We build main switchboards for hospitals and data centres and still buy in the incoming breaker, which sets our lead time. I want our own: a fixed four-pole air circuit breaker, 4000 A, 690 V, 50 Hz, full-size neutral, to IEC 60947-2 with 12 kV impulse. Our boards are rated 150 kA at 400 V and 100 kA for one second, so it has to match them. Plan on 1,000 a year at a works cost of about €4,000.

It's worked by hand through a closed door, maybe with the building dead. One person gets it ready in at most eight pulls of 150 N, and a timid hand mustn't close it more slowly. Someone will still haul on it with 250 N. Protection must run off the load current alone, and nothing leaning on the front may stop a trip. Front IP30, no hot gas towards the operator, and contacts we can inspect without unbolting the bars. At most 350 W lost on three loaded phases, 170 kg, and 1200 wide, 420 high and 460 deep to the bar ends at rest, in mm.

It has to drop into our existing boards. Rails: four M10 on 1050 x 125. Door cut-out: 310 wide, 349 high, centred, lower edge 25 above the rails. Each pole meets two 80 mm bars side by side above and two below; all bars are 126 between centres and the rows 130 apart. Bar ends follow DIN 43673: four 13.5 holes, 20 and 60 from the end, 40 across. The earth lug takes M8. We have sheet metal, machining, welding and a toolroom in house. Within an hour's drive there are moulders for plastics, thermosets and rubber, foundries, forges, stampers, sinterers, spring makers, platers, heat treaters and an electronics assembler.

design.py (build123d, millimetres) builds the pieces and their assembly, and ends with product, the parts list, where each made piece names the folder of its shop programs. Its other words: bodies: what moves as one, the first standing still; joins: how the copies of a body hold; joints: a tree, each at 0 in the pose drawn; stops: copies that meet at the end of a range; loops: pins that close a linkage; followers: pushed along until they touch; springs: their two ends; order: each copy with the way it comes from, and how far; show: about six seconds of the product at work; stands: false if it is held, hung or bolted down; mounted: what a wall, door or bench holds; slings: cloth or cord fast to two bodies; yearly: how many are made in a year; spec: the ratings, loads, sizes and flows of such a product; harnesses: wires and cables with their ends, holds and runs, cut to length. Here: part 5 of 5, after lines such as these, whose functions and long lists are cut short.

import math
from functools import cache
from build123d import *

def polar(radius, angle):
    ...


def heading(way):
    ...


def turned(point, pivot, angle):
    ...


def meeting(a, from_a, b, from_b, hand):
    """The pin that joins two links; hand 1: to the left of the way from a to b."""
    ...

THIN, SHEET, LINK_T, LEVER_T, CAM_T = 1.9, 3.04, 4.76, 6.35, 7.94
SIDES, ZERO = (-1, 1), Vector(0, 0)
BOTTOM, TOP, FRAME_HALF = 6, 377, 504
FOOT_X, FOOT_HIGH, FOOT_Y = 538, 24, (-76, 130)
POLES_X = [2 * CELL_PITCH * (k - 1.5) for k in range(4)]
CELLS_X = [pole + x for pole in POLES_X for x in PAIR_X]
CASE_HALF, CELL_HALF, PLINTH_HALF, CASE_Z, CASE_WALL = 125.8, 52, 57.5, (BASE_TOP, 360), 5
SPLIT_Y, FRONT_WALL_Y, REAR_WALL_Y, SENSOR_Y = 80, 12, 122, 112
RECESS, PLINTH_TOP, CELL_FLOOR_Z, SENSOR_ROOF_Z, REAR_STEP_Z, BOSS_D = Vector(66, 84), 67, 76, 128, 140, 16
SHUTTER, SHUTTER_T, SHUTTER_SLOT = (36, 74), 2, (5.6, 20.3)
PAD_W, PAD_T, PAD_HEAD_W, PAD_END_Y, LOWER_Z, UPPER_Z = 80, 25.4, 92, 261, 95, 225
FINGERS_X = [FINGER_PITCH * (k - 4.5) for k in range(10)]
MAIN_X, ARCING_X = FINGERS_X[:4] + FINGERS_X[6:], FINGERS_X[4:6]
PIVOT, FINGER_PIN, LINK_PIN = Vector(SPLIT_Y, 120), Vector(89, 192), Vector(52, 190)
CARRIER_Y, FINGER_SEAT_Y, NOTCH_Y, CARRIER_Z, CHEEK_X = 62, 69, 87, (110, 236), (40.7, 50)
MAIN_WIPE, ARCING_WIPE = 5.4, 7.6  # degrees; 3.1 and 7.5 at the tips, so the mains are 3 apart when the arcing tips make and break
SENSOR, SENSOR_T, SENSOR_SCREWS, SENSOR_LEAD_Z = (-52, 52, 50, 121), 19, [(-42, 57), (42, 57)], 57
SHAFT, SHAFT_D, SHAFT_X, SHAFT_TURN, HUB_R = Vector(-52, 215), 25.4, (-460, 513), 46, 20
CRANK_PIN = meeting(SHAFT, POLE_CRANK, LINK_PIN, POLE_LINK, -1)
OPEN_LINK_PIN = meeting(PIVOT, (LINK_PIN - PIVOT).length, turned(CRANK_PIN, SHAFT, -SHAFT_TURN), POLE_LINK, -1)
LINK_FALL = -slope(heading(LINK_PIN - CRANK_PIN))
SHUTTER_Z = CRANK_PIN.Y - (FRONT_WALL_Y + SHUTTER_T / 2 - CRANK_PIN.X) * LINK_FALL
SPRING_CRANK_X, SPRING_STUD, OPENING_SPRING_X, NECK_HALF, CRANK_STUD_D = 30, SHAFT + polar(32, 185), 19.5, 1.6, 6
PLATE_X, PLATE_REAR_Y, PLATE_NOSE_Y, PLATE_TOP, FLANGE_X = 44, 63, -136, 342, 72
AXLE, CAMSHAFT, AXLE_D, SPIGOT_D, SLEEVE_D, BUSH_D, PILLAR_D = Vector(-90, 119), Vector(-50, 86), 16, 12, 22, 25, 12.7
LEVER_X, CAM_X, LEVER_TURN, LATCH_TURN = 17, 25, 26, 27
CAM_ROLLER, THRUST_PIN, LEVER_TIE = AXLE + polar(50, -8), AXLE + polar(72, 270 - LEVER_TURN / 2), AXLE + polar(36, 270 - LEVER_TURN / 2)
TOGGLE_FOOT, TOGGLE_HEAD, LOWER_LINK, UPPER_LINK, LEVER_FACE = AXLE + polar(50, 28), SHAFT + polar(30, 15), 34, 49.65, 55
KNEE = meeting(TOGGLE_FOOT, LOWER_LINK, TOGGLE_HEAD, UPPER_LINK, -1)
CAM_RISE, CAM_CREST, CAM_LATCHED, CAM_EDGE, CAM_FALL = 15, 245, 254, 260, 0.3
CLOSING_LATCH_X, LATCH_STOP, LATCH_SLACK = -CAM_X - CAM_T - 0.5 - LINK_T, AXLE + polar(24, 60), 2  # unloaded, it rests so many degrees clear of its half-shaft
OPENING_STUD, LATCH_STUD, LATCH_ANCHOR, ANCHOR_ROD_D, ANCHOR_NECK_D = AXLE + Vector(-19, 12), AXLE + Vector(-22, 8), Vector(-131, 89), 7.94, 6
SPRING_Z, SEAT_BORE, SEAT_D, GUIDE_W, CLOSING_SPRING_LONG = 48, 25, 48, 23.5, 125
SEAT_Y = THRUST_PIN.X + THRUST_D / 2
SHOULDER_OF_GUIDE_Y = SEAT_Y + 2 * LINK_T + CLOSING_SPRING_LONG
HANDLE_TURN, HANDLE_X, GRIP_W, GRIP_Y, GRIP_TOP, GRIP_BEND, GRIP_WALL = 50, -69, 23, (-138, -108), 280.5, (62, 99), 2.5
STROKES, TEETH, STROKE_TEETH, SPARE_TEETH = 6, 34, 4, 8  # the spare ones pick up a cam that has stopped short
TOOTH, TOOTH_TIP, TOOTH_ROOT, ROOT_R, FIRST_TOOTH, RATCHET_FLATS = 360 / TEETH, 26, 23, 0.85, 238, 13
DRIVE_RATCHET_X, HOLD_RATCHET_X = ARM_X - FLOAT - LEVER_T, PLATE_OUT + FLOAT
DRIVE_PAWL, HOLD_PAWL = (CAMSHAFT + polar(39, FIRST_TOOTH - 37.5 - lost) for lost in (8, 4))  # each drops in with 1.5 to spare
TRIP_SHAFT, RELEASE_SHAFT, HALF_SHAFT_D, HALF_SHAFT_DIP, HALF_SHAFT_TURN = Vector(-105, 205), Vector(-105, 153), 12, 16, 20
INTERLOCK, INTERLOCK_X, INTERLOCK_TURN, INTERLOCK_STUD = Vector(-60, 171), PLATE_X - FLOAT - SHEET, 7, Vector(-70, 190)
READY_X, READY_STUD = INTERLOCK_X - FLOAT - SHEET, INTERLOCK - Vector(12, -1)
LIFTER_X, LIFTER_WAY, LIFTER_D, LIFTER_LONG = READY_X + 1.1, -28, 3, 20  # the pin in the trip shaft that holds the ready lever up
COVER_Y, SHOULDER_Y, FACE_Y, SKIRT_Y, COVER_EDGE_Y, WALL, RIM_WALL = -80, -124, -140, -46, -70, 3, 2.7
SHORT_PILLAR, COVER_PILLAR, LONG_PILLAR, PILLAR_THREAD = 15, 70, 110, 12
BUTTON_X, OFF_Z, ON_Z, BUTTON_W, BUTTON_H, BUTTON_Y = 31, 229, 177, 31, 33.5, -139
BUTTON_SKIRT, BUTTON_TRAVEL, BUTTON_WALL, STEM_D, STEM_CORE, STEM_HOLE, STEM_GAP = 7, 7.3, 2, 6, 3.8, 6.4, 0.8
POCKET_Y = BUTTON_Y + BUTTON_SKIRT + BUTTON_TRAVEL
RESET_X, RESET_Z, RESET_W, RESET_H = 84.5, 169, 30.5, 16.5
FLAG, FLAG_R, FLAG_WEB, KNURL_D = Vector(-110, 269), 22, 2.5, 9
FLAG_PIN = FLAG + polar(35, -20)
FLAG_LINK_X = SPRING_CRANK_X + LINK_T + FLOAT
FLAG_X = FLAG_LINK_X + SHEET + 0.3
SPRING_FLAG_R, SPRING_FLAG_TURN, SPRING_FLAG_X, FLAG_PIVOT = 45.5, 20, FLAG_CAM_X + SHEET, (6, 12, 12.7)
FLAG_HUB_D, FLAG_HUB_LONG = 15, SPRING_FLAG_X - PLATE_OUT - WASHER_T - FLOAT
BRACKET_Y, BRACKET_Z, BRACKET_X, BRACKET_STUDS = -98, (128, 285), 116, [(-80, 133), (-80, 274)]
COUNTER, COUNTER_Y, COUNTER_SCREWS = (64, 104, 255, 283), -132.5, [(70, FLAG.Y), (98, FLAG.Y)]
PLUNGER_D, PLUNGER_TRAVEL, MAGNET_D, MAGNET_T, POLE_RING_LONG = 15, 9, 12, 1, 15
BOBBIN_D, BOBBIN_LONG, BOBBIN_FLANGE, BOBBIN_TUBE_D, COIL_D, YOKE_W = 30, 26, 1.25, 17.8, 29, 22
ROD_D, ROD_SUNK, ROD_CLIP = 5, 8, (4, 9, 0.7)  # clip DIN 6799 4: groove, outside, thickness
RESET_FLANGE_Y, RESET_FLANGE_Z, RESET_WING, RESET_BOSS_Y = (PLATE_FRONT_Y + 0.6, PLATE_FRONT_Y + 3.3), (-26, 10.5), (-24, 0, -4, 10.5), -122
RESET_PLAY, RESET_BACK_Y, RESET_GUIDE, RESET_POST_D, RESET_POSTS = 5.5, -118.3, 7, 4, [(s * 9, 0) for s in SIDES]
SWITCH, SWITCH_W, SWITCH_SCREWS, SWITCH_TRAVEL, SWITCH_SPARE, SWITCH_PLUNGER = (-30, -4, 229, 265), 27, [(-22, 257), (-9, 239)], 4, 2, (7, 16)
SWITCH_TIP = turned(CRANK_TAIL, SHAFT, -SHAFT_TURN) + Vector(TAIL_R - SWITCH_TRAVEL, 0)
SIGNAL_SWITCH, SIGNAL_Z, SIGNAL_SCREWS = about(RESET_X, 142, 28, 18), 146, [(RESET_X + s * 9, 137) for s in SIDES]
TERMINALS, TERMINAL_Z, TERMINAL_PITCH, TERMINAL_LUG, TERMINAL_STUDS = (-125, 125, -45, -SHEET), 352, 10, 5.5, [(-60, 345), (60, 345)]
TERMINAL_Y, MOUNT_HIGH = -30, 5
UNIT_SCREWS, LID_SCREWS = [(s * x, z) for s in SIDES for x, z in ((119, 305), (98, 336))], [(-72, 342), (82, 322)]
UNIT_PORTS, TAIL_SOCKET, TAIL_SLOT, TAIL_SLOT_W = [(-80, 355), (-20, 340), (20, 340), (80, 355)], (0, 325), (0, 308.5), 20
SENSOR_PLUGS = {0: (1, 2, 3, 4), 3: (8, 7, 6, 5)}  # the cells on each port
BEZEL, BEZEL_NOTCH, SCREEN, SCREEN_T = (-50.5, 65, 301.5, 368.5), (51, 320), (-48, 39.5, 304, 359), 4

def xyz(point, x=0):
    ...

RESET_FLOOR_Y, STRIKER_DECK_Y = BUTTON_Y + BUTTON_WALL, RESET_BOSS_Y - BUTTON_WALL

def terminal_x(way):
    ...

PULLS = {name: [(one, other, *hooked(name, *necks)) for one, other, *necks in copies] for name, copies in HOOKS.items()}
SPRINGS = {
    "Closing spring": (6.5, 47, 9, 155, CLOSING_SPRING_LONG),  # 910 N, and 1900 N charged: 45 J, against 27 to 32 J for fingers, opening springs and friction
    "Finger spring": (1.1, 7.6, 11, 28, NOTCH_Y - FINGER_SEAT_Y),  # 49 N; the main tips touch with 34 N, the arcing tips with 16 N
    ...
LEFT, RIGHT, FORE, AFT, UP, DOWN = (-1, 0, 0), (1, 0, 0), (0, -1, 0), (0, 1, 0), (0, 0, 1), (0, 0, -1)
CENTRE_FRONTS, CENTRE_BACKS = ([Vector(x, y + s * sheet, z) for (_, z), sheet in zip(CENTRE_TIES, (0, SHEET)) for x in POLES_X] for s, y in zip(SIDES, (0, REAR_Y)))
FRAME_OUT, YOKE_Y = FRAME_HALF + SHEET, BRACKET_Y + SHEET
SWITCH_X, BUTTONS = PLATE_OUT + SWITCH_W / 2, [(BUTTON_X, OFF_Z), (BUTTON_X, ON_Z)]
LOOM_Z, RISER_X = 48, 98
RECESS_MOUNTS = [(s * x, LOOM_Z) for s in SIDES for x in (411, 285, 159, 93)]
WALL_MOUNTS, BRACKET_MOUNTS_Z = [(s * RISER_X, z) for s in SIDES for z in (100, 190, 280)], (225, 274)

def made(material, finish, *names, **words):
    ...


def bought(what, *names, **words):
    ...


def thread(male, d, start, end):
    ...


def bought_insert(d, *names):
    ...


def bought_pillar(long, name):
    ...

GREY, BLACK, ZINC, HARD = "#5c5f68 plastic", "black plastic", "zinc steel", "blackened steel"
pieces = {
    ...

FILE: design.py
    **made("spring steel", HARD, *SPRINGS),
    **made("PC V0", GREY, "Fascia", "Trip unit cover", "Wide cover left", "Wide cover right", "Narrow cover left", "Narrow cover right"),
    **made("PC V0", "#3b3e45 plastic", "Trip unit case", "Trip unit lid", "Reset button", "Striker"),
    **made("PC V0", "#c81e26 plastic", "Off button", folder="push_button"),
    **made("PC V0", "#1c6b2c plastic", "On button", folder="push_button"),
    **made("PC V0", "#c81e26 plastic", "Contact flag"),
    **made("PC V0", "#e2e2e2 plastic", "Spring flag", "Blanking plug"),
    **made("PC", "clear", "Window pane", "Light pipe"),
    **made("PA6-GF30 V0", "#4b4f56 plastic", "Handle grip", "Actuator bobbin", "Link shutter"),
    **made("silicone", "#35b6d8 rubber", "Test key"),
    **made("silicone", "#767983 rubber", "Info key"),
    **made("copper winding", "copper", "Actuator coil"),
    **made("FR4", "green", "Trip unit board"),
    **bought("ISO7380 M6x12", "Frame screw", "Flange screw", "Pillar screw", "End screw"),
    **bought("ISO4762 M5x30", "Runner screw"),
    **bought("ISO4762 M6x55", "Strip screw"),
    **bought("ISO4762 M6x65", "Tie bolt"),
    **bought("ISO4762 M6x130", "Case screw"),
    **bought("ISO4762 M8x80", "Bearing screw"),
    **bought("ISO4762 M10x50", "Strip bolt"),
    **bought("socket head cap screw ISO 4762, M10 x 160, class 10.9", "Centre bolt", material="steel", finish=HARD, threads=[thread(True, 10, [0, 0, -128], [0, 0, -160])]),
    **bought("ISO7045 M3x5", "Yoke screw"),
    **bought("ISO7045 M3x8", "Counter screw"),
    **bought("ISO7045 M3x10", "Signal switch screw"),
    **bought("ISO7045 M3x30", "Switch screw"),
    **bought("ISO7045 M4x10", "Cover screw", "Paddle screw"),
    **bought("ISO7045 M4x16", "Fascia screw"),
    **bought("ISO7045 M4x25", "Seal screw", "Unit screw"),
    **bought("ISO7045 M5x20", "Chute screw"),
    **bought("TAPPING 2.9x8", "Unit cover screw"),
    **bought("TAPPING 2.9x13", "Unit lid screw"),
    **bought("TAPPING 3.5x16", "Chute lid screw"),
    **bought("TAPPING 4.2x25", "Sensor screw"),
    **bought("ISO4032 M4", "Terminal strip nut"),
    **bought("ISO4032 M6", "Frame nut"),
    **bought("ISO4032 M8", "Earth nut"),
    **bought("hexagon nut ISO 4032, M10, class 10", "Centre nut", material="steel", finish=ZINC, threads=[thread(False, 10, [0, 0, 0], [0, 0, 8.4])]),
    **bought("ISO4035 M8", "Roller nut"),
    **bought("ISO7040 M5", "Bracket nut"),
    **bought("ISO7040 M6", "Pivot nut"),
    **bought("ISO7089 M6", "Frame washer", "Case washer", "Strip washer"),
    **bought("ISO7089 M8", "Earth washer"),
    **bought("CLINCH M6", "Clinch nut"),
    **bought("STUD M4x10", "Pillar stud"),
    **bought("STUD M4x15", "Terminal strip stud"),
    **bought("STUD M5x15", "Bracket stud"),
    **bought("STUD M6x15", "Frame stud"),
    **bought("STUD M6x20", "Lug stud"),
    **bought("STUD M8x20", "Earth stud"),
    **bought("ISO2338 8x45", "Lever tie"),
    **bought("DIN6799 4", "Rod clip"),
    **bought("DIN6799 5", "Stud clip", "Latch pin clip"),
    **bought("DIN6799 8", "Pin clip"),
    **bought("MAGNET 12x1", "Holding magnet"),
    **bought("large washer ISO 7093, M6", "End washer", material="steel", finish=ZINC),
    **bought("thick washer DIN 7349, M10", "Centre washer", material="steel", finish=ZINC),
    **bought("conical spring washer DIN 6796, M10", "Conical washer", material="spring steel", finish=ZINC),
    **bought("push-on retaining clip for a stem of 6", "Button clip", material="spring steel", finish=HARD),
    **bought("push-on retaining clip for a stem of 4", "Reset clip", material="spring steel", finish=HARD),
    **bought("drawn cup needle bearing HK1612, 16 x 22 x 12", "Cam bearing", material="steel", finish="steel"),
    **bought("drawn cup needle bearing HK0808, 8 x 12 x 8", "Half shaft bearing", material="steel", finish="steel"),
    **bought("needle track roller RSTO6, 10 x 19 x 9.8", "Track roller", material="steel", finish="steel"),
    **bought("needle track roller RSTO5, 7 x 16 x 7.8", "Latch roller", material="steel", finish="steel"),
    **bought("hardened dowel pin DIN 6325, 8 x 14", "Cam stud", material="hardened steel", finish="steel"),
    **bought("hardened dowel pin DIN 6325, 10 x 100", "Finger pin", material="hardened steel", finish="steel"),
    **bought("grooved pin ISO 8740, 3 x 20", "Lifter pin", material="steel", finish=ZINC),
    **bought("grooved pin ISO 8740, 4 x 8", "Small pin", material="steel", finish=ZINC),
    **bought("grooved pin ISO 8740, 4 x 12", "Latch stop pin", material="steel", finish=ZINC),
    **bought("grooved pin ISO 8740, 4 x 20", "Grip pin", material="steel", finish=ZINC),
    **bought("grooved pin with neck DIN 1469, 4 x 12", "Short stud", material="steel", finish=ZINC),
    **bought("grooved pin with neck DIN 1469, 4 x 16", "Long stud", material="steel", finish=ZINC),
    **bought("grooved pin with neck DIN 1469, 4 x 20", "Anchor stud", material="steel", finish=ZINC),
    **bought_insert(8, "Bearing insert"),
    **bought_insert(6, "Tie insert", "Strip insert"),
    **bought_insert(5, "Chute insert"),
    **bought_pillar(SHORT_PILLAR, "Short pillar"),
    **bought_pillar(COVER_PILLAR, "Cover pillar"),
    **bought_pillar(LONG_PILLAR, "Long pillar"),
    **bought("woven copper braid 75 mm2, eight plies 7.4 x 2.3 with press-welded ends, 64 long", "Braid", material="copper webbing", finish="copper", grams=45),
    **bought("current sensor 2000 A: Rogowski coil 22 mV/kA and supply transformer, window 81 x 26.4", "Current sensor", material="plastic", finish=BLACK, grams=330),
    **bought("mechanical stroke counter, 5 digits", "Counter", material="plastic", finish="#3b3e45 plastic", grams=45,
             threads=[thread(False, 3, [x, BRACKET_Y, z], [x, BRACKET_Y - 7, z]) for x, z in COUNTER_SCREWS]),
    **bought("mechanical stroke counter, 5 digits", "Counter shaft", material="steel", finish="steel"),
    **bought("auxiliary switch block, 2 changeover contacts 250 V 6 A", "Auxiliary switch", "Switch plunger", material="plastic", finish=BLACK),
    **bought("microswitch, 1 changeover contact 250 V 3 A, with leads", "Signal switch", "Signal plunger", material="plastic", finish=BLACK),
    **bought("spring terminal strip, 24 ways at 10, 2.5 mm2", "Terminal strip", material="plastic", finish="#8b8e94 plastic", grams=300),
    **bought("3.5 inch touch display module, SPI, 3.3 V 0.3 W", "Display", material="glass", finish="#1c1d22 plastic", grams=45),
    **bought("USB-C socket, upright, 11.5 high", "Service socket", material="stainless steel", finish="stainless steel"),
    **bought("adhesive cable tie mount 19 x 19", "Tie mount", material="nylon", finish="white plastic"),
}


def named(name, *numbers):
    return [f"{name}-{n}" for n in numbers or [1]]


def lot(name, count, which=1):
    """The copies of the first, second, ... pole or cell."""
    return named(name, *range(count * (which - 1) + 1, count * which + 1))


CELLS, POLES = range(1, len(CELLS_X) + 1), range(1, len(POLES_X) + 1)


def fingers(cell):
    main = lot("Main finger", 8, cell)
    return main[:4] + lot("Arcing finger", 2, cell) + main[4:]


def tips(cell):
    main = lot("Moving contact tip", 8, cell)
    return main[:4] + lot("Arcing contact tip", 2, cell) + main[4:]


def fixed_tips(cell):
    return lot("Fixed contact tip", 2, cell) + named("Fixed arcing tip", cell)


def side_studs(which):
    """Those of foot, rear strap and lifting lug on the left or the right side."""
    return lot("Frame stud", 4, which) + lot("Lug stud", 2, which)


BASE_STUDS, BEAM_STUDS = lot("Pillar stud", 10), [*named("Pillar stud", *range(11, 25)), *named("Frame stud", 9, 10), *lot("Terminal strip stud", 2)]
CRANKS = lot("Pole crank", 8) + lot("Main crank", 2) + lot("Spring crank", 2) + lot("Shaft collar", 2)
bodies = {
    "frame": ["Base-1", *lot("Lower pad", 8)],
    "pole shaft": ["Pole shaft-1", *CRANKS, *lot("Crank stud", 2), "Stud clip-1", *lot("Link pin", 8, 2), *lot("Pin clip", 8, 2), "Link pin-18", "Pin clip-18"],
    "opening latch": ["Opening latch-1", *named("Short stud", 5, 6), "Link pin-17", "Pin clip-17", "Latch pin-1", *lot("Latch roller", 2), "Latch pin clip-1"],
    "lower links": lot("Lower toggle link", 2),
    "knee": ["Upper toggle link-1", "Long pin-1", "Pin clip-19", *lot("Pin spacer", 2), *lot("Track roller", 2, 2)],
    "drive lever": [*lot("Drive lever", 2), "Lever tie-1", "Long pin-2", "Pin clip-20", *lot("Thrust roller", 2), *lot("Roller screw", 2), *lot("Roller nut", 2), *lot("Track roller", 2)],
    "spring flag": ["Spring flag-1", "Short stud-7"],
    "spring seat": ["Spring seat-1", "Closing spring-1"],
    "camshaft": ["Camshaft-1", *lot("Cam", 2), "Cam stud-1", "Ratchet-1", "Holding ratchet-1", "Flag cam-1", *named("End washer", 11, 12), *named("End screw", 10, 11)],
    "handle": ["Handle arm-1", "Handle hub-1", "Handle grip-1", *lot("Grip pin", 2), "Pawl screw-1", "Pivot nut-1", *lot("Anchor stud", 2), "Pawl spring-1"],
    "drive pawl": ["Pawl-1", "Long stud-1"],
    "holding pawl": ["Pawl-2", "Long stud-2"],
    "closing latch": ["Closing latch-1", "Latch hub-1", "Short stud-1"],
    "trip shaft": ["Trip shaft-1", "Trip paddle-1", "Paddle screw-1", "Lifter pin-1"],
    "release shaft": ["Release shaft-1", "Release paddle-1", "Paddle screw-2"],
    "interlock": ["Closing interlock-1", "Short stud-2"],
    "ready lever": ["Ready lever-1", "Short stud-4"],
    "off button": ["Off button-1", "Button clip-1"],
    "on button": ["On button-1", "Button clip-2"],
    "plunger": ["Actuator plunger-1", "Actuator rod-1", "Rod clip-1", "Striker-1", "Reset spring-1"],
    "reset button": ["Reset button-1", *lot("Reset clip", 2)],
    "flag link": ["Flag link-1", "Small pin-1"],
    "flag": ["Flag spindle-1", "Contact flag-1", "Counter shaft-1"],
    "signal plunger": ["Signal plunger-1"],
    **{f"switch plunger {n}": named("Switch plunger", n) for n in (1, 2)},
    **{f"carrier {c}": [f"Contact carrier-{c}", f"Finger pin-{c}", *lot("Pivot pin", 2, c), *lot("Finger spring", 10, c)] for c in CELLS},
    **{f"pole links {c}": [*lot("Pole link", 2, c), f"Link pin-{c}", f"Pin clip-{c}"] for c in CELLS},
    **{f"shutter {c}": [f"Link shutter-{c}"] for c in CELLS},
    **{f"main fingers {c}": lot("Main finger", 8, c) + lot("Moving contact tip", 8, c) for c in CELLS},
    **{f"arcing fingers {c}": lot("Arcing finger", 2, c) + lot("Arcing contact tip", 2, c) for c in CELLS},
}


def joined(how, host, *copies):
    return [[copy, host, how] for copy in copies]


# The roller nuts, and the screws of the mechanism and of the shaft's bearings, are set with thread locker, which is no join here
joins = [
    *(join for p in POLES for join in joined("glue", f"Front case-{p}", *lot("Opening buffer", 4, p))),
    *(join for c in CELLS for join in joined("solder", f"Upper pad-{c}", *lot("Fixed contact tip", 2, c))),
    *([f"Fixed arcing tip-{c}", f"Arcing block-{c}", "solder"] for c in CELLS),
    *([tip, finger_copy, "solder"] for c in CELLS for tip, finger_copy in zip(tips(c), fingers(c))),
    *(join for c in CELLS for join in joined("solder", f"Lower pad-{c}", *lot("Braid", 10, c))),
    *([braid, finger_copy, "solder"] for c in CELLS for braid, finger_copy in zip(lot("Braid", 10, c), fingers(c))),
    *([f"Finger pin-{c}", f"Contact carrier-{c}", "press"] for c in CELLS),
    *(join for c in CELLS for join in joined("glue", f"Contact carrier-{c}", *lot("Pivot pin", 2, c))),
    *joined("weld", "Pole shaft-1", *CRANKS),
    *([copy, host, "press"] for copy, host in [
        ("Crank stud-1", "Spring crank-1"), ("Crank stud-2", "Spring crank-2"), ("Cam-1", "Camshaft-1"), ("Cam-2", "Camshaft-1"), ("Cam stud-1", "Cam-1"),
        ("Lever tie-1", "Drive lever-1"), ("Lever tie-1", "Drive lever-2"), ("Long stud-1", "Pawl-1"), ("Long stud-2", "Pawl-2"),
        ("Short stud-5", "Opening latch-1"), ("Short stud-6", "Opening latch-1"), ("Short stud-7", "Spring flag-1"),
        ("Short stud-2", "Closing interlock-1"), ("Small pin-1", "Flag link-1"), ("Flag spindle-1", "Contact flag-1"),
        ("Actuator rod-1", "Actuator plunger-1"), ("Actuator rod-1", "Striker-1"), ("Short stud-4", "Ready lever-1"), ("Lifter pin-1", "Trip shaft-1")]),
    *joined("press", "Base-1", *named("Clinch nut", 1, 2, 5, 6), *lot("Clinch nut", 4, 3), *BASE_STUDS),
    *joined("press", "Front beam-1", *named("Clinch nut", 3, 4, 7, 8), *BEAM_STUDS),
    *joined("press", "Left side plate-1", "Earth stud-1", *side_studs(1)),
    *joined("press", "Side plate-1", *side_studs(2)),
    *joined("press", "Left mechanism plate-1", "Short stud-3", "Latch stop pin-1"),
    *joined("press", "Right mechanism plate-1", "Long stud-3", *named("Anchor stud", 3, 4, 5), "Latch stop pin-2", *lot("Bracket stud", 2)),
    *([f"{shaft} bearing-{n}", f"{shaft} bush-{n}", "press"] for shaft, count in (("Cam", 2), ("Half shaft", 4)) for n in range(1, count + 1)),
    *(join for n, hand in ((1, "Left"), (2, "Right")) for join in joined("glue", f"{hand} mechanism plate-1", f"Cam bush-{n}", *named("Half shaft bush", n, n + 2))),
    *(join for host in ("Accessory bracket-1", "Actuator pole ring-1") for join in joined("press", host, *named("Small pin", 2, 3))),
    *joined("clamp", "Reset button-1", *lot("Reset clip", 2)), ["Actuator bobbin-1", "Actuator pole ring-1", "glue"],
    *(join for n in (1, 2) for host in ("Stop tube", "Stop axle") for join in joined("press", f"{host}-{n}", *lot("Stop bush", 2, n))),
    *joined("press", "Closing latch-1", "Latch hub-1", "Short stud-1"),
    *joined("press", "Handle arm-1", "Handle hub-1", *lot("Anchor stud", 2), *lot("Grip pin", 2)),
    *joined("press", "Handle grip-1", *lot("Grip pin", 2)),
    *joined("glue", "Fascia-1", *lot("Window pane", 3)),
    *([f"Tie mount-{n}", f"Front case-{p}", "glue"] for n, (x, _) in enumerate(RECESS_MOUNTS + WALL_MOUNTS, 1) for p, pole in zip(POLES, POLES_X) if abs(x - pole) < CASE_HALF),
    *joined("glue", "Accessory bracket-1", *named("Tie mount", 15, 16)),
    ["Stop post-1", "Left mechanism plate-1", "stake"], ["Button clip-1", "Off button-1", "clamp"], ["Button clip-2", "On button-1", "clamp"],
    ["Button clip-3", "Blanking plug-1", "clamp"], ["Counter shaft-1", "Flag spindle-1", "glue"], ["Actuator coil-1", "Actuator bobbin-1", "glue"],
    ["Holding magnet-1", "Actuator yoke-1", "glue"], ["Display-1", "Trip unit lid-1", "glue"], ["Service socket-1", "Trip unit board-1", "solder"],
]


# ---- Motion
def hinge(moves, at, span=None, on="frame", x=0, **words):
    return {"name": moves, "type": "hinge", "on": on, "moves": moves, "at": xyz(at, x), "axis": RIGHT, **({"range": list(span)} if span else {}), **words}


def slide(moves, at, axis, travel, back=0, **words):
    return {"name": moves, "type": "slide", "on": "frame", "moves": moves, "at": at, "axis": axis, "range": [-back, travel], **words}


def collapsed(latch):
    """The toggle's joints, folded under the open pole shaft, with the latch at that angle."""
    foot, head = turned(TOGGLE_FOOT, AXLE, latch), turned(TOGGLE_HEAD, SHAFT, -SHAFT_TURN)
    knee = meeting(foot, LOWER_LINK, head, UPPER_LINK, 1)
    return {"opening latch": round(latch, 2), "knee": round(heading(head - knee) - heading(knee - foot) - heading(TOGGLE_HEAD - KNEE) + heading(KNEE - TOGGLE_FOOT), 2)}


OPEN, CLOSED = collapsed(0), {"opening latch": 0, "knee": 0}
SPRING_STROKE = round(turned(THRUST_PIN, AXLE, LEVER_TURN).X - THRUST_PIN.X, 1)
TRIPPED, CHARGED = {"off button": BUTTON_TRAVEL, "knee": collapsed(-LATCH_TURN)["knee"]}, {"camshaft": CAM_LATCHED}
# The latches, pawls, interlock and fingers can swing a little further than the ranges that they work in: the opening latch resets 1.5 degrees past 0, on to the release shaft
joints = [
    hinge("pole shaft", SHAFT),
    hinge("opening latch", AXLE, (-LATCH_TURN, 0), after=CHARGED | TRIPPED, holds_by=["Latch roller-1", "Trip shaft-1"]),
    hinge("lower links", TOGGLE_FOOT, on="opening latch"),
    hinge("knee", KNEE, (OPEN["knee"], 0), on="lower links", after={**CHARGED, "opening latch": 0}, holds_by=["Opening spring-1", "Crank stud-1"]),  # the springs press it on to one stop or the other, and nothing holds it between
    hinge("camshaft", CAMSHAFT, holds_by=["Pawl-2", "Holding ratchet-1"], after={"on button": BUTTON_TRAVEL, **TRIPPED, "opening latch": -LATCH_TURN}),
    hinge("drive lever", AXLE, (0, LEVER_TURN)),
    slide("spring seat", [0, SEAT_Y, SPRING_Z], AFT, SPRING_STROKE),
    hinge("handle", CAMSHAFT, (0, HANDLE_TURN), x=HANDLE_X),
    hinge("drive pawl", DRIVE_PAWL, (-8, 6), on="handle", x=DRIVE_RATCHET_X),
    hinge("holding pawl", HOLD_PAWL, (-8, 6), x=HOLD_RATCHET_X),
    hinge("closing latch", AXLE, (-6 - LATCH_SLACK, 0), x=CLOSING_LATCH_X),
    hinge("trip shaft", TRIP_SHAFT, (-HALF_SHAFT_TURN, 0)),
    hinge("release shaft", RELEASE_SHAFT, (-HALF_SHAFT_TURN, 0)),
    hinge("interlock", INTERLOCK, (-INTERLOCK_TURN - 1, 0), x=INTERLOCK_X),
    hinge("ready lever", INTERLOCK, (0, INTERLOCK_TURN), x=READY_X),
    slide("off button", [BUTTON_X, BUTTON_Y, OFF_Z], AFT, BUTTON_TRAVEL),
    slide("on button", [BUTTON_X, BUTTON_Y, ON_Z], AFT, BUTTON_TRAVEL, after=CHARGED | OPEN),
    slide("plunger", [RESET_X, YOKE_Y, RESET_Z], FORE, PLUNGER_TRAVEL, holds_by=["Holding magnet-1", "Actuator plunger-1"]),
    slide("reset button", [RESET_X, BUTTON_Y, RESET_Z], AFT, RESET_PLAY, on="plunger"),
    hinge("flag link", SPRING_STUD, on="pole shaft", x=FLAG_LINK_X),
    hinge("flag", FLAG),
    hinge("spring flag", AXLE, (0, SPRING_FLAG_TURN), x=SPRING_FLAG_X - FLAG_HUB_LONG / 2),
    slide("signal plunger", [RESET_X, RESET_FLANGE_Y[1], SIGNAL_Z], FORE, 2),
    *(slide(f"switch plunger {n}", xyz(SWITCH_TIP, s * SWITCH_X), AFT, SWITCH_TRAVEL + SWITCH_SPARE) for n, s in enumerate(SIDES, 1)),
    *(joint for c, x in zip(CELLS, CELLS_X) for joint in (
        hinge(f"carrier {c}", PIVOT, x=x),
        hinge(f"pole links {c}", LINK_PIN, on=f"carrier {c}", x=x),
        slide(f"shutter {c}", [x, FRONT_WALL_Y, SHUTTER_Z], DOWN, math.ceil(SHUTTER_Z - OPEN_LINK_PIN.Y) + 2, back=1),
        hinge(f"main fingers {c}", FINGER_PIN, (-MAIN_WIPE, 1), on=f"carrier {c}", x=x),
        hinge(f"arcing fingers {c}", FINGER_PIN, (-ARCING_WIPE, 1), on=f"carrier {c}", x=x))),
]
loops = [
    {"between": ["knee", "pole shaft"], "at": xyz(TOGGLE_HEAD), "axis": RIGHT},
    {"between": ["flag link", "flag"], "at": xyz(FLAG_PIN, FLAG_X), "axis": RIGHT},
    *({"between": [f"pole links {c}", "pole shaft"], "at": xyz(CRANK_PIN, x), "axis": RIGHT} for c, x in zip(CELLS, CELLS_X)),
    *({"between": [f"pole links {c}", f"shutter {c}"], "type": "slot", "along": xyz((LINK_PIN - CRANK_PIN).normalized()),  # the links slide through the shutter and carry it
       "at": [x, FRONT_WALL_Y + SHUTTER_T / 2, SHUTTER_Z], "axis": RIGHT} for c, x in zip(CELLS, CELLS_X)),
]
followers = [{"joint": joint, "toward": toward, "between": between} for joint, toward, *between in [
    ("drive lever", -1, "Track roller-2", "Cam-2"), ("spring seat", -1, "Spring seat-1", "Thrust roller-2"),
    ("drive pawl", 1, "Pawl-1", "Ratchet-1"), ("holding pawl", 1, "Pawl-2", "Holding ratchet-1"), ("closing latch", 1, "Closing latch-1", "Cam stud-1"),
    ("trip shaft", 1, "Trip paddle-1", "Off button-1", "Striker-1"), ("release shaft", 1, "Release paddle-1", "On button-1"),
    ("interlock", 1, "Closing interlock-1", "Crank stud-2", "Release paddle-1"), ("ready lever", 1, "Ready lever-1", "Lifter pin-1", "Release paddle-1"),
    ("signal plunger", 1, "Signal plunger-1", "Striker-1"), ("spring flag", 1, "Spring flag-1", "Flag cam-1"),
    ("switch plunger 1", -1, "Switch plunger-1", "Pole crank-4"), ("switch plunger 2", -1, "Switch plunger-2", "Pole crank-5"),
    *((f"main fingers {c}", -1, tips(c)[0], fixed_tips(c)[0]) for c in CELLS), *((f"arcing fingers {c}", -1, tips(c)[4], fixed_tips(c)[2]) for c in CELLS)]]
stops = [{"joint": joint, "at": at, "between": between} for joint, at, *between in [
    ("knee", OPEN["knee"], "Contact carrier-4", "Opening buffer-8"), ("knee", 0, "Lower toggle link-1", "Stop tube-1"), ("opening latch", -LATCH_TURN, "Opening latch-1", "Camshaft-1"),
    ("drive lever", 0, "Drive lever-1", "Stop tube-2"), ("closing latch", 0, "Closing latch-1", "Latch stop pin-1"),
    ("handle", 0, "Handle arm-1", "Stop post-1"), ("handle", HANDLE_TURN, "Handle arm-1", "Stop post-1"),
    ("off button", 0, "Button clip-1", "Fascia-1"), ("off button", BUTTON_TRAVEL, "Off button-1", "Fascia-1"),
    ("on button", 0, "Button clip-2", "Fascia-1"), ("on button", BUTTON_TRAVEL, "On button-1", "Fascia-1"),
    ("reset button", 0, "Reset clip-1", "Striker-1"), ("reset button", RESET_PLAY, "Reset button-1", "Striker-1"),
    ("plunger", 0, "Actuator plunger-1", "Holding magnet-1"), ("plunger", PLUNGER_TRAVEL, "Actuator plunger-1", "Accessory bracket-1")]]


def finger_body(cell, k):
    return f"{'arcing' if FINGERS_X[k] in ARCING_X else 'main'} fingers {cell}"


springs = [{"copy": copy, "from": [one, a], "to": [other, b]} for copy, one, other, a, b in [
    *((f"{name}-{n}", *ends) for name, copies in PULLS.items() for n, ends in enumerate(copies, 1)),
    ("Closing spring-1", "spring seat", "frame", [0, SEAT_Y + LINK_T, SPRING_Z], [0, SHOULDER_OF_GUIDE_Y - LINK_T, SPRING_Z]),
    ("Actuator spring-1", "plunger", "frame", [RESET_X, RESET_BOSS_Y + ROD_CLIP[2], RESET_Z], [RESET_X, BRACKET_Y, RESET_Z]),
    ("Reset spring-1", "plunger", "reset button", [RESET_X, STRIKER_DECK_Y, RESET_Z], [RESET_X, RESET_FLOOR_Y, RESET_Z]),
    *((f"Button spring-{n}", "frame", body, [x, POCKET_Y, z], [x, BUTTON_Y + BUTTON_WALL, z]) for n, (body, (x, z)) in enumerate(zip(("off button", "on button"), BUTTONS), 1)),
    *((lot("Finger spring", 10, c)[k], f"carrier {c}", finger_body(c, k), [cell + x, FINGER_SEAT_Y, UPPER_Z], [cell + x, NOTCH_Y, UPPER_Z])
      for c, cell in zip(CELLS, CELLS_X) for k, x in enumerate(FINGERS_X))]]
slings = [[braid, "frame", finger_body(c, k)] for c in CELLS for k, braid in enumerate(lot("Braid", 10, c))]


# ---- Order of assembly
def put(way, travel, *copies):
    return {"put": list(copies), "from": way, "travel": travel}


def in_turn(way, travel, *copies):
    return [put(way, travel, *([copy] if isinstance(copy, str) else copy)) for copy in copies]


def led(path, *copies):
    return {"put": list(copies), "path": path}


def aside(name, first, steps, way, travel):
    """A group that is built by itself and then brought in."""
    return [{"group": name, "steps": [{"put": [first]}, *steps]}, put(way, travel, f"@{name}")]


def clinch_steps(*pairs):
    """The nuts inside the left and the right end tab."""
    return [led([[-s * 30, 0, 0], [0, -6, 0], [0, 0, 60 if pair % 2 else -80]], *lot("Clinch nut", 2, pair)) for s, pair in zip(SIDES, pairs)]


def bearing_steps(n, inward):
    return in_turn(inward, 40, *([f"Cam {part}-{n}", *named(f"Half shaft {part}", n, n + 2)] for part in ("bush", "bearing")))


def finger_steps(c):
    """Each finger gets its tip and its braid by itself, and is cleaned before it joins the stack."""
    return [step for k, (finger_copy, tip, braid) in enumerate(zip(fingers(c), tips(c), lot("Braid", 10, c)), 1)
            for step in aside(f"finger {k} of cell {c}", finger_copy, [put(AFT, 20, tip), put(DOWN, 20, braid)], UP, 160)]


def cell_steps(c):
    links, pivots = lot("Pole link", 2, c), lot("Pivot pin", 2, c)
    return [
        *aside(f"fixed contact {c}", f"Upper pad-{c}", [
            put(FORE, 20, *lot("Fixed contact tip", 2, c)), *aside(f"arcing contact {c}", f"Arcing block-{c}", [put(FORE, 20, f"Fixed arcing tip-{c}")], UP, 40),
            *in_turn(UP, 120, f"Rear arc runner-{c}", lot("Runner screw", 2, c))], FORE, 300),
        *aside(f"moving contact {c}", f"Lower pad-{c}", [
            *finger_steps(c), *in_turn(FORE, 60, lot("Finger spring", 10, c), f"Contact carrier-{c}"),
            put(RIGHT, 120, f"Finger pin-{c}", pivots[1], links[1]), *in_turn(LEFT, 80, [pivots[0], links[0]], f"Link pin-{c}"), put(FORE, 100, f"Pin clip-{c}")], FORE, 300)]


def centre_bolt_steps(*numbers):
    return [*in_turn(AFT, 200, named("Centre washer", *numbers), named("Centre bolt", *numbers)),
            *in_turn(FORE, 60, named("Centre washer", *(n + len(CENTRE_BACKS) for n in numbers)), named("Centre nut", *numbers))]


def pole_steps(p):
    return aside(f"pole {p}", f"Rear case-{p}", [
        put(AFT, 40, *lot("Strip insert", 2, p)), put(UP, 20, *lot("Chute insert", 2, 4 * p - 2), *lot("Chute insert", 2, 4 * p)),
        *cell_steps(2 * p - 1), *cell_steps(2 * p),
        {"group": f"front case {p}", "steps": [
            {"put": [f"Front case-{p}"]}, put(FORE, 30, *lot("Bearing insert", 2, p)), put(AFT, 90, *lot("Tie insert", 2, p), *lot("Opening buffer", 4, p)),
            put(UP, 20, *lot("Chute insert", 2, 4 * p - 3), *lot("Chute insert", 2, 4 * p - 1)), led([[0, 0, 50], [0, 90, 0]], *lot("Link shutter", 2, p))]},
        led([[0, -34, round(34 * LINK_FALL, 1)], [0, -120, 0]], f"@front case {p}"),
        *in_turn(FORE, 120, [*lot("Rim sleeve", 8, p), *lot("Centre sleeve", 2, p)], lot("Tie plate", 4, p)),
        *in_turn(AFT, 200, lot("Case washer", 8, p), lot("Case screw", 8, p)), *centre_bolt_steps(p)], UP, 380)


def chute_steps(c):
    return aside(f"arc chute {c}", f"Chute body-{c}", in_turn(UP, 130, f"Front arc runner-{c}", lot("Arc splitter", 12, c), f"Chute baffle-{c}", f"Chute lid-{c}", lot("Chute lid screw", 4, c)), UP, 150)


def lever_steps(n, outward, inward, *more):
    return aside(f"drive lever {n}", f"Drive lever-{n}", [*in_turn(outward, 40, f"Track roller-{n}", f"Roller screw-{n}"), put(inward, 20, f"Roller nut-{n}"), *more], RIGHT, 130)


# The cranks are MAG-welded in a jig, and the shaft is straightened and plated before it goes in
shaft_steps = aside("pole shaft", "Pole shaft-1", [
    *in_turn(LEFT, 500, "Main crank-1", "Spring crank-1", "Pole crank-4", "Shaft collar-1", *named("Pole crank", 3, 2, 1)),
    *in_turn(RIGHT, 540, "Main crank-2", "Spring crank-2", "Pole crank-5", "Shaft collar-2", *named("Pole crank", 6, 7, 8))], AFT, 180) + [
    put(UP, 150, "Flag link-1"), *(led([[-s * 14, 0, 0], [0, -17, 12], [0, 0, 20], [0, -60, 0]], f"Crank stud-{n}") for n, s in enumerate(SIDES, 1)),
    led([[0, 0, 28], [0, -70, 0]], "Stud clip-1"), put(UP, 140, *lot("Opening spring", 2))]
bracket_steps = aside("accessory bracket", "Accessory bracket-1", [
    *aside("plunger", "Actuator plunger-1", [put(FORE, 20, "Actuator rod-1")], AFT, 80), *in_turn(AFT, 50, named("Small pin", 2, 3), "Actuator pole ring-1"),
    *aside("coil", "Actuator bobbin-1", [{"put": ["Actuator coil-1"], "in_place": "wound"}], AFT, 50),
    *aside("yoke", "Actuator yoke-1", [put(FORE, 40, "Holding magnet-1")], AFT, 50),
    *aside("signal switch", "Signal switch-1", [put(FORE, 20, "Signal plunger-1")], FORE, 50),
    *aside("counter", "Counter-1", [put(LEFT, 20, "Counter shaft-1")], FORE, 50),
    put(AFT, 60, *lot("Yoke screw", 2), *lot("Counter screw", 2), *named("Tie mount", 15, 16)), put(FORE, 60, *lot("Signal switch screw", 2), "Actuator spring-1"),
    put(RIGHT, 60, "Rod clip-1"), *aside("striker", "Striker-1", [*in_turn(FORE, 50, "Reset spring-1", "Reset button-1"), put(AFT, 20, *lot("Reset clip", 2))], FORE, 60)], RIGHT, 500)
OVER_STOP = [[0, 6, 6.5], [0, 124, 0]]  # the way to the knee, over the toggle's stop
mechanism_steps = aside("mechanism", "Left mechanism plate-1", [
    put(LEFT, 30, "Stop post-1", "Short stud-3", "Latch stop pin-1"), *bearing_steps(1, RIGHT), put(RIGHT, 30, *lot("Axle", 3), *lot("Stop axle", 2), "Plate pillar-1"),
    *in_turn(LEFT, 50, lot("End washer", 5), [*lot("End screw", 5), "Pillar screw-1"]),
    *(step for n in (1, 2) for step in aside(f"closing stop {n}", f"Stop tube-{n}", [put(LEFT, 40, f"Stop bush-{2 * n - 1}"), put(RIGHT, 40, f"Stop bush-{2 * n}")], RIGHT, 110)),
    *aside("closing latch", "Closing latch-1", [put(RIGHT, 30, "Latch hub-1", "Short stud-1")], RIGHT, 110),
    *aside("camshaft", "Camshaft-1", in_turn(LEFT, 70, "Cam-1", "Cam stud-1"), RIGHT, 150),
    *lever_steps(1, LEFT, RIGHT, put(RIGHT, 30, "Lever tie-1"), put(LEFT, 80, "Long pin-2")),
    put(RIGHT, 110, "Axle sleeve-1", "Anchor sleeve-1", "Thrust roller-1"),
    *aside("closing spring", "Spring guide-1", in_turn(FORE, 160, "Spring seat-2", "Closing spring-1", "Spring seat-1"), RIGHT, 110),  # a clamp holds it short until the right plate is on
    *aside("opening latch", "Opening latch-1", [
        *in_turn(LEFT, 40, ["Short stud-5", "Lower toggle link-1", "Latch roller-1"], ["Link pin-17", "Latch pin-1"]),
        put(RIGHT, 20, "Short stud-6", "Lower toggle link-2", "Latch roller-2"), put(AFT, 40, "Pin clip-17", "Latch pin clip-1")], RIGHT, 110),
    put(RIGHT, 110, "Axle sleeve-2", "Anchor sleeve-2", "Thrust roller-2"),
    *lever_steps(2, RIGHT, LEFT),
    put(DOWN, 60, "Pin clip-20"), put(RIGHT, 130, "Cam-2", "Latch hub-2", "Release shaft-1", "Anchor rod-1"),
    *aside("trip shaft", "Trip shaft-1", [put(xyz(polar(1, LIFTER_WAY)), 30, "Lifter pin-1")], RIGHT, 130),
    *aside("flag", "Flag spindle-1", [put(RIGHT, 60, "Contact flag-1")], RIGHT, 130),
    *aside("right plate", "Right mechanism plate-1", [
        *bearing_steps(2, LEFT), *in_turn(LEFT, 40, ["Long stud-3", "Anchor stud-4", "Latch stop pin-2", *lot("Bracket stud", 2)], "Closing interlock-1", "Ready lever-1"),
        *in_turn(LEFT, 40, [*named("Short stud", 2, 4), "Interlock screw-1"], ["Pawl spring-3", "Return spring-1"]),
        *in_turn(RIGHT, 50, ["Pivot nut-3", *named("Anchor stud", 3, 5), "Pawl-2"], ["Pawl screw-2", "Long stud-2"]), put(LEFT, 30, "Pivot nut-2")], RIGHT, 60),
    *in_turn(RIGHT, 50, "Holding ratchet-1", "Flag cam-1", [*lot("End washer", 5, 2), "End washer-12"], [*named("End screw", 6, 7, 8, 9, 11), "Pillar screw-3", "Pawl spring-2"]),
    *aside("spring flag", "Spring flag-1", [put(RIGHT, 20, "Short stud-7")], RIGHT, 60), *in_turn(RIGHT, 50, "Flag pivot-1", "Pawl spring-4"),
    put(FORE, 80, "Interlock spring-1"), led([[0, -9, 0], [0, 0, 16], [0, -70, 0]], "Release paddle-1"), *in_turn(FORE, 80, "Trip paddle-1", lot("Paddle screw", 2)),
    put(xyz(polar(1, heading(LATCH_STUD - LATCH_ANCHOR) + 90)), 50, *lot("Opening latch spring", 2), "Latch spring-1"), put(LEFT, 40, "Handle spring-1"),
    *aside("handle", "Handle arm-1", [
        put(RIGHT, 30, "Handle hub-1", "Anchor stud-1"), *in_turn(LEFT, 40, ["Anchor stud-2", "Pawl-1"], ["Pawl screw-1", "Long stud-1"], "Pawl spring-1"), put(RIGHT, 30, "Pivot nut-1"),
        put(FORE, 60, "Handle grip-1"), put(LEFT, 50, *lot("Grip pin", 2))], LEFT, 60),
    *in_turn(LEFT, 50, "Ratchet-1", "End washer-11", "End screw-10"),
    *shaft_steps, put(RIGHT, 500, "Small pin-1"), put(UP, 40, "Spring pillar-1"), put(LEFT, 440, "Pillar screw-2"), put(RIGHT, 500, "Pillar screw-4"),
    *(led(OVER_STOP, *copies) for copies in (["Upper toggle link-1"], lot("Pin spacer", 2), lot("Track roller", 2, 2))),
    put(LEFT, 520, "Long pin-1"), led([[-24, 0, 0], [0, 130, 0]], "Link pin-18"), put(AFT, 130, "Pin clip-18"), led(OVER_STOP, "Pin clip-19"),
    *bracket_steps, put(RIGHT, 500, *lot("Bracket nut", 2)),
    *(step for n in (1, 2) for step in aside(f"auxiliary switch {n}", f"Auxiliary switch-{n}", [put(DOWN, 20, f"Switch plunger-{n}")], AFT, 120)),
    put(LEFT, 440, *lot("Switch screw", 2)), put(RIGHT, 500, *lot("Switch screw", 2, 2))], FORE, 160)
unit_steps = aside("trip unit", "Trip unit lid-1", [
    put(FORE, 20, "Display-1"), put(AFT, 20, "Test key-1", "Info key-1", *lot("Light pipe", 12)),
    *aside("board", "Trip unit board-1", [put(FORE, 20, "Service socket-1")], AFT, 40),
    put(AFT, 40, "Trip unit case-1"), put(FORE, 30, *lot("Unit lid screw", 2))], FORE, 60)

order = [
    {"put": ["Base-1"]}, *clinch_steps(1, 3), put(DOWN, 5, *lot("Clinch nut", 4, 3)), led([[0, 15, 0], [0, 0, 30]], *BASE_STUDS),
    *(step for p in POLES for step in pole_steps(p)), put(AFT, 200, *lot("Tie bolt", 8)),
    *aside("front beam", "Front beam-1", [*clinch_steps(2, 4), put(AFT, 20, *BEAM_STUDS)], FORE, 100),
    put(FORE, 100, *lot("Bearing block", 4), *lot("Tie mount", 14)),
    *mechanism_steps, *in_turn(FORE, 180, [*lot("Bearing cap", 4), *named("Frame washer", 9, 10)], [*lot("Bearing screw", 8), *named("Frame nut", 9, 10)]),
    *(led([[0, 0, 40], [s * 40, 0, 0], [0, -200, 0]], *lot("Flange screw", 2, n)) for n, s in enumerate(SIDES, 1)),
    *(led([[s * 26, 0, 0], [0, -2, 0], [0, 0, -62], [s * 520, 0, 0]], *lot("Link pin", 4, n)) for n, s in enumerate(SIDES, 3)),
    *(led([[0, 0, -62], [s * 520, 0, 0]], *lot("Pin clip", 4, n)) for n, s in enumerate(SIDES, 3)),
    *aside("left side", "Left side plate-1", [put(RIGHT, 30, "Earth stud-1", *side_studs(1)), *in_turn(LEFT, 30, "Earth washer-1", "Earth nut-1")], LEFT, 30),
    *aside("right side", "Side plate-1", [put(LEFT, 30, *side_studs(2))], RIGHT, 30),
    put(LEFT, 50, *lot("Frame screw", 4), "Left foot-1"), put(RIGHT, 50, *lot("Frame screw", 4, 2), "Foot-1"), put(AFT, 200, "Rear strap-1"), *centre_bolt_steps(5, 6, 7, 8),
    *(step for n, way in ((1, LEFT), (2, RIGHT)) for step in in_turn(
        way, 50, lot("Frame washer", 4, n), lot("Frame nut", 4, n), f"Lifting lug-{n}", lot("Frame washer", 2, 5 + n), lot("Frame nut", 2, 5 + n))),
    *(step for c in CELLS for step in chute_steps(c)), put(UP, 40, *lot("Chute screw", 32)),
    *in_turn(FORE, 160, "Terminal strip-1", [*lot("Terminal strip nut", 2), *lot("Long pillar", 6), *lot("Cover pillar", 10), *lot("Short pillar", 8)]),
    *in_turn(AFT, 200, lot("Current sensor", 8), [*lot("Sensor screw", 16), *lot("Connecting strip", 8)]),
    *(led([[0, 0, lift], [0, 120, 0]], *lot(name, 32)) for name, lift in (("Conical washer", 5), ("Strip bolt", 55))),
    *in_turn(AFT, 200, "Terminal brace-1", lot("Strip washer", 8), lot("Strip screw", 8)),
    *unit_steps, put(FORE, 60, *lot("Unit screw", 4)),
    *in_turn(FORE, 110, ["Wide cover left-1", "Wide cover right-1", "Narrow cover left-1", "Narrow cover right-1"], lot("Cover screw", 16)),
    *aside("fascia", "Fascia-1", [*in_turn(FORE, 40, [*lot("Button spring", 2), "Blanking plug-1"], ["Off button-1", "On button-1"]), put(AFT, 100, *lot("Button clip", 3), *lot("Window pane", 3))], FORE, 110),
    *in_turn(FORE, 60, "Trip unit cover-1", [*lot("Fascia screw", 2), *lot("Seal screw", 2), *lot("Unit cover screw", 2)]),
]


# ---- Wiring
def sensor_nets(cell):
    """The measuring coils of a pole's two cells lie in series; each supply winding has its own bridge."""
    pole = (cell + 1) // 2
    return [*([f"COIL{pole}", f"LINK{pole}"] if cell % 2 else [f"LINK{pole}", "VMID"]), f"CT{cell}A", f"CT{cell}B"]


def socket(ref, **words):
    return {"board": "Trip unit board-1", "ref": ref, **words}


def leads(copy, at, out, row=RIGHT, pitch=1.8):
    return {"on": copy, "by": "lead", "at": at, "out": out, "row": row, "pitch": pitch}


def terminals(first, last):
    return {"on": "Terminal strip-1", "by": "spring", "at": [terminal_x((first + last) / 2), TERMINAL_Y, TERMINAL_Z], "out": DOWN, "row": RIGHT, "pitch": TERMINAL_PITCH}


def tie(number, at, along, to="Tie mount", **words):
    return {"tie": f"{to}-{number}", "at": at, "along": along, **words}


def harness(name, ends, runs, holds=None, after="Terminal strip nut-1", **conductors):
    return {"name": name, "after": after, "ends": ends, "holds": holds or {}, "runs": runs, **conductors}


def sensor_harness(name, s, port):
    """A loom along the back of the recess; its branches reach through the plinth, so that a sensor is changed from the rear."""
    cells, right = SENSOR_PLUGS[port], s > 0
    holds = {f"recess{k}": tie(4 * right + k + 1, [RECESS_MOUNTS[4 * right + k][0], RECESS.X - MOUNT_HIGH - 3, LOOM_Z], RIGHT) for k in range(4)}
    holds |= {f"wall{k}": tie(9 + 3 * right + k, [s * RISER_X, -MOUNT_HIGH - 3.6, WALL_MOUNTS[k][1]], UP) for k in range(3)}
    holds["pillar"] = tie(2 + 2 * right, [s * (UNIT_SCREWS[3][0] - 7.6), -55, UNIT_SCREWS[3][1]], AFT, "Long pillar", after="Unit screw-1")
    ends = {"plug": socket(f"J{port + 1}", keyed="each reaches only its own socket"),
            **{f"cell{c}": {"on": f"Current sensor-{c}", "by": "JST PH 4", "at": [CELLS_X[c - 1], SENSOR_Y, SENSOR_LEAD_Z], "out": FORE, "row": RIGHT, "keyed": "label"} for c in cells}}
    runs = [{"via": [f"cell{c}", 125, [CELLS_X[c - 1], RECESS.X, SENSOR_LEAD_Z], hold], "cover": "twisted"} for c, hold in zip(cells, holds)]
    runs += [{"via": ["recess3", 125, "wall0"], "cover": "twisted"}, ["recess0", 130, "recess1", 130, "recess2", 135, "wall0", 92, "wall1", 92, "wall2", 100, "pillar", 70, "plug"]]
    wires = [[net, f"cell{c}.{n + 1}", f"plug.{4 * k + n + 1}", f"AWG24 {colour}", amps] for k, c in enumerate(cells)
             for n, (net, colour, amps) in enumerate(zip(sensor_nets(c), ("white", "violet", "brown", "orange"), (0.01, 0.01, 0.5, 0.5)))]
    return harness(name, ends, runs, holds, wires=wires)


def changeovers(*names):
    return [[f"{name}_{contact}", f"switch.{3 * k + n}", f"strip.{3 * k + n}", f"AWG20 {colour}", 3] for k, name in enumerate(names)
            for n, (contact, colour) in enumerate((("COM", "black"), ("NC", "grey"), ("NO", "white")), 1)]


# The sensors, or 24 V on terminals 10 and 11, supply the trip unit; it drives the display and the actuator. The switches' contacts are free of potential.
harnesses = [
    sensor_harness("Left sensors", -1, 0),
    sensor_harness("Right sensors", 1, 3),
    harness("Supply", {"plug": socket("J2"), "strip": terminals(10, 11)}, [["plug", 145, [-10, -85, 360], [-5, -60, 360], [-12, -48, 340], "strip"]],
            wires=[["+24V", "strip.1", "plug.1", "AWG22 red", 0.3], ["GND", "strip.2", "plug.3", "AWG22 black", 0.3]]),
    harness("Actuator", {"plug": socket("J3"), "coil": leads("Actuator coil-1", [RESET_X, YOKE_Y + POLE_RING_LONG + 4, RESET_Z + COIL_D / 2], UP) | {"by": "solder", "pitch": 3},
                         "switch": leads("Signal switch-1", [SIGNAL_SWITCH[1], BRACKET_Y - 3.5, SIGNAL_Z - 4], RIGHT, UP, 2.5), "strip": terminals(14, 16)},
            [["coil", 48, "tie15"], ["switch", 128, [BRACKET_X + 7, BRACKET_Y, 150], [BRACKET_X, -86, 190], "tie15", 52, "tie16"],
             ["tie16", 130, [PLATE_X, -96, 320], "plug"], ["tie16", 149, [58, -80, 338], [PLATE_X, -70, 349], [25, -50, 340], "strip"]],
            {f"tie{n}": tie(n, [RESET_X, YOKE_Y + MOUNT_HIGH + 2.5, z], UP) for n, z in enumerate(BRACKET_MOUNTS_Z, 15)},
            wires=[["+16V", "plug.1", "coil.1", "AWG22 red", 0.45], ["ACTUATOR", "plug.2", "coil.2", "AWG22 blue", 0.45], *changeovers("TRIPPED")]),
    *(harness(f"Auxiliary contacts {n}", {"switch": leads(f"Auxiliary switch-{n}", [s * SWITCH_X, -22, SWITCH[3]], UP, pitch=3), "strip": terminals(*ways)},
              [["switch", 95, "strip"]], wires=changeovers(f"Q{2 * n - 1}", f"Q{2 * n}")) for n, s, ways in ((1, -1, (2, 7)), (2, 1, (18, 23)))),
    harness("Display", {"plug": socket("J5"), "display": leads("Display-1", [TAIL_SLOT[0], FACE_Y + SCREEN_T, TAIL_SLOT[1]], AFT, pitch=1)}, [["display", 33, "plug"]], after="@board",
            cables=[{"kind": "FFC 14-way 1.0 pitch", "from": "display", "to": "plug", "amps": 0.1}]),
]


def act(seconds, moves):
    return {"move": moves, "seconds": seconds}


show = [
    *(move for k in range(1, STROKES + 1) for move in (act(0.3, {"handle": HANDLE_TURN - 1, "camshaft": round(STROKE_TEETH * TOOTH * k - 1, 1)}), act(0.2, {"handle": 0}))), act(0.1, CHARGED),
    act(0.4, {"off button": BUTTON_TRAVEL}), act(0.4, collapsed(-LATCH_TURN / 4)), *(act(0.1, collapsed(-LATCH_TURN * k / 2)) for k in (1, 2, 1, 0)), act(0.3, {"off button": 0}),
    act(0.4, {"on button": BUTTON_TRAVEL}), act(0.1, {"camshaft": CAM_EDGE}), act(0.4, {"camshaft": CAM_EDGE + 8, **CLOSED}), act(0.2, {"camshaft": 360}), act(0.3, {"on button": 0}),
    act(0.3, {"plunger": PLUNGER_TRAVEL}), act(0.1, {"opening latch": -4, "knee": -8.7}), act(0.1, {"opening latch": -9, "knee": -17}), act(0.3, collapsed(-LATCH_TURN)),
]

product = {
    "name": "Fixed four-pole air circuit breaker, 4000 A", "yearly": 1000, "pieces": pieces, "bodies": bodies, "joins": joins, "joints": joints, "loops": loops,
    "followers": followers, "stops": stops, "springs": springs, "slings": slings, "harnesses": harnesses, "order": order, "show": show,
    "stands": False, "mounted": ["Foot-1", "Left foot-1"],
    "spec": {"size": [2 * FOOT_X, PAD_END_Y - FACE_Y, TOP], "grams": 140000, "volts": 690, "amps": 4000, "hz": 50, "ka": 150, "bil_kv": 12, "watts_lost": 309, "ip": "IP30",
             "loads": [{"joint": "handle", "newtons": 250}], "mates": [["Upper pad-1", "bar end 80"], ["Lower pad-1", "bar end 80"], ["Earth stud-1", "stud M8"]]},
}
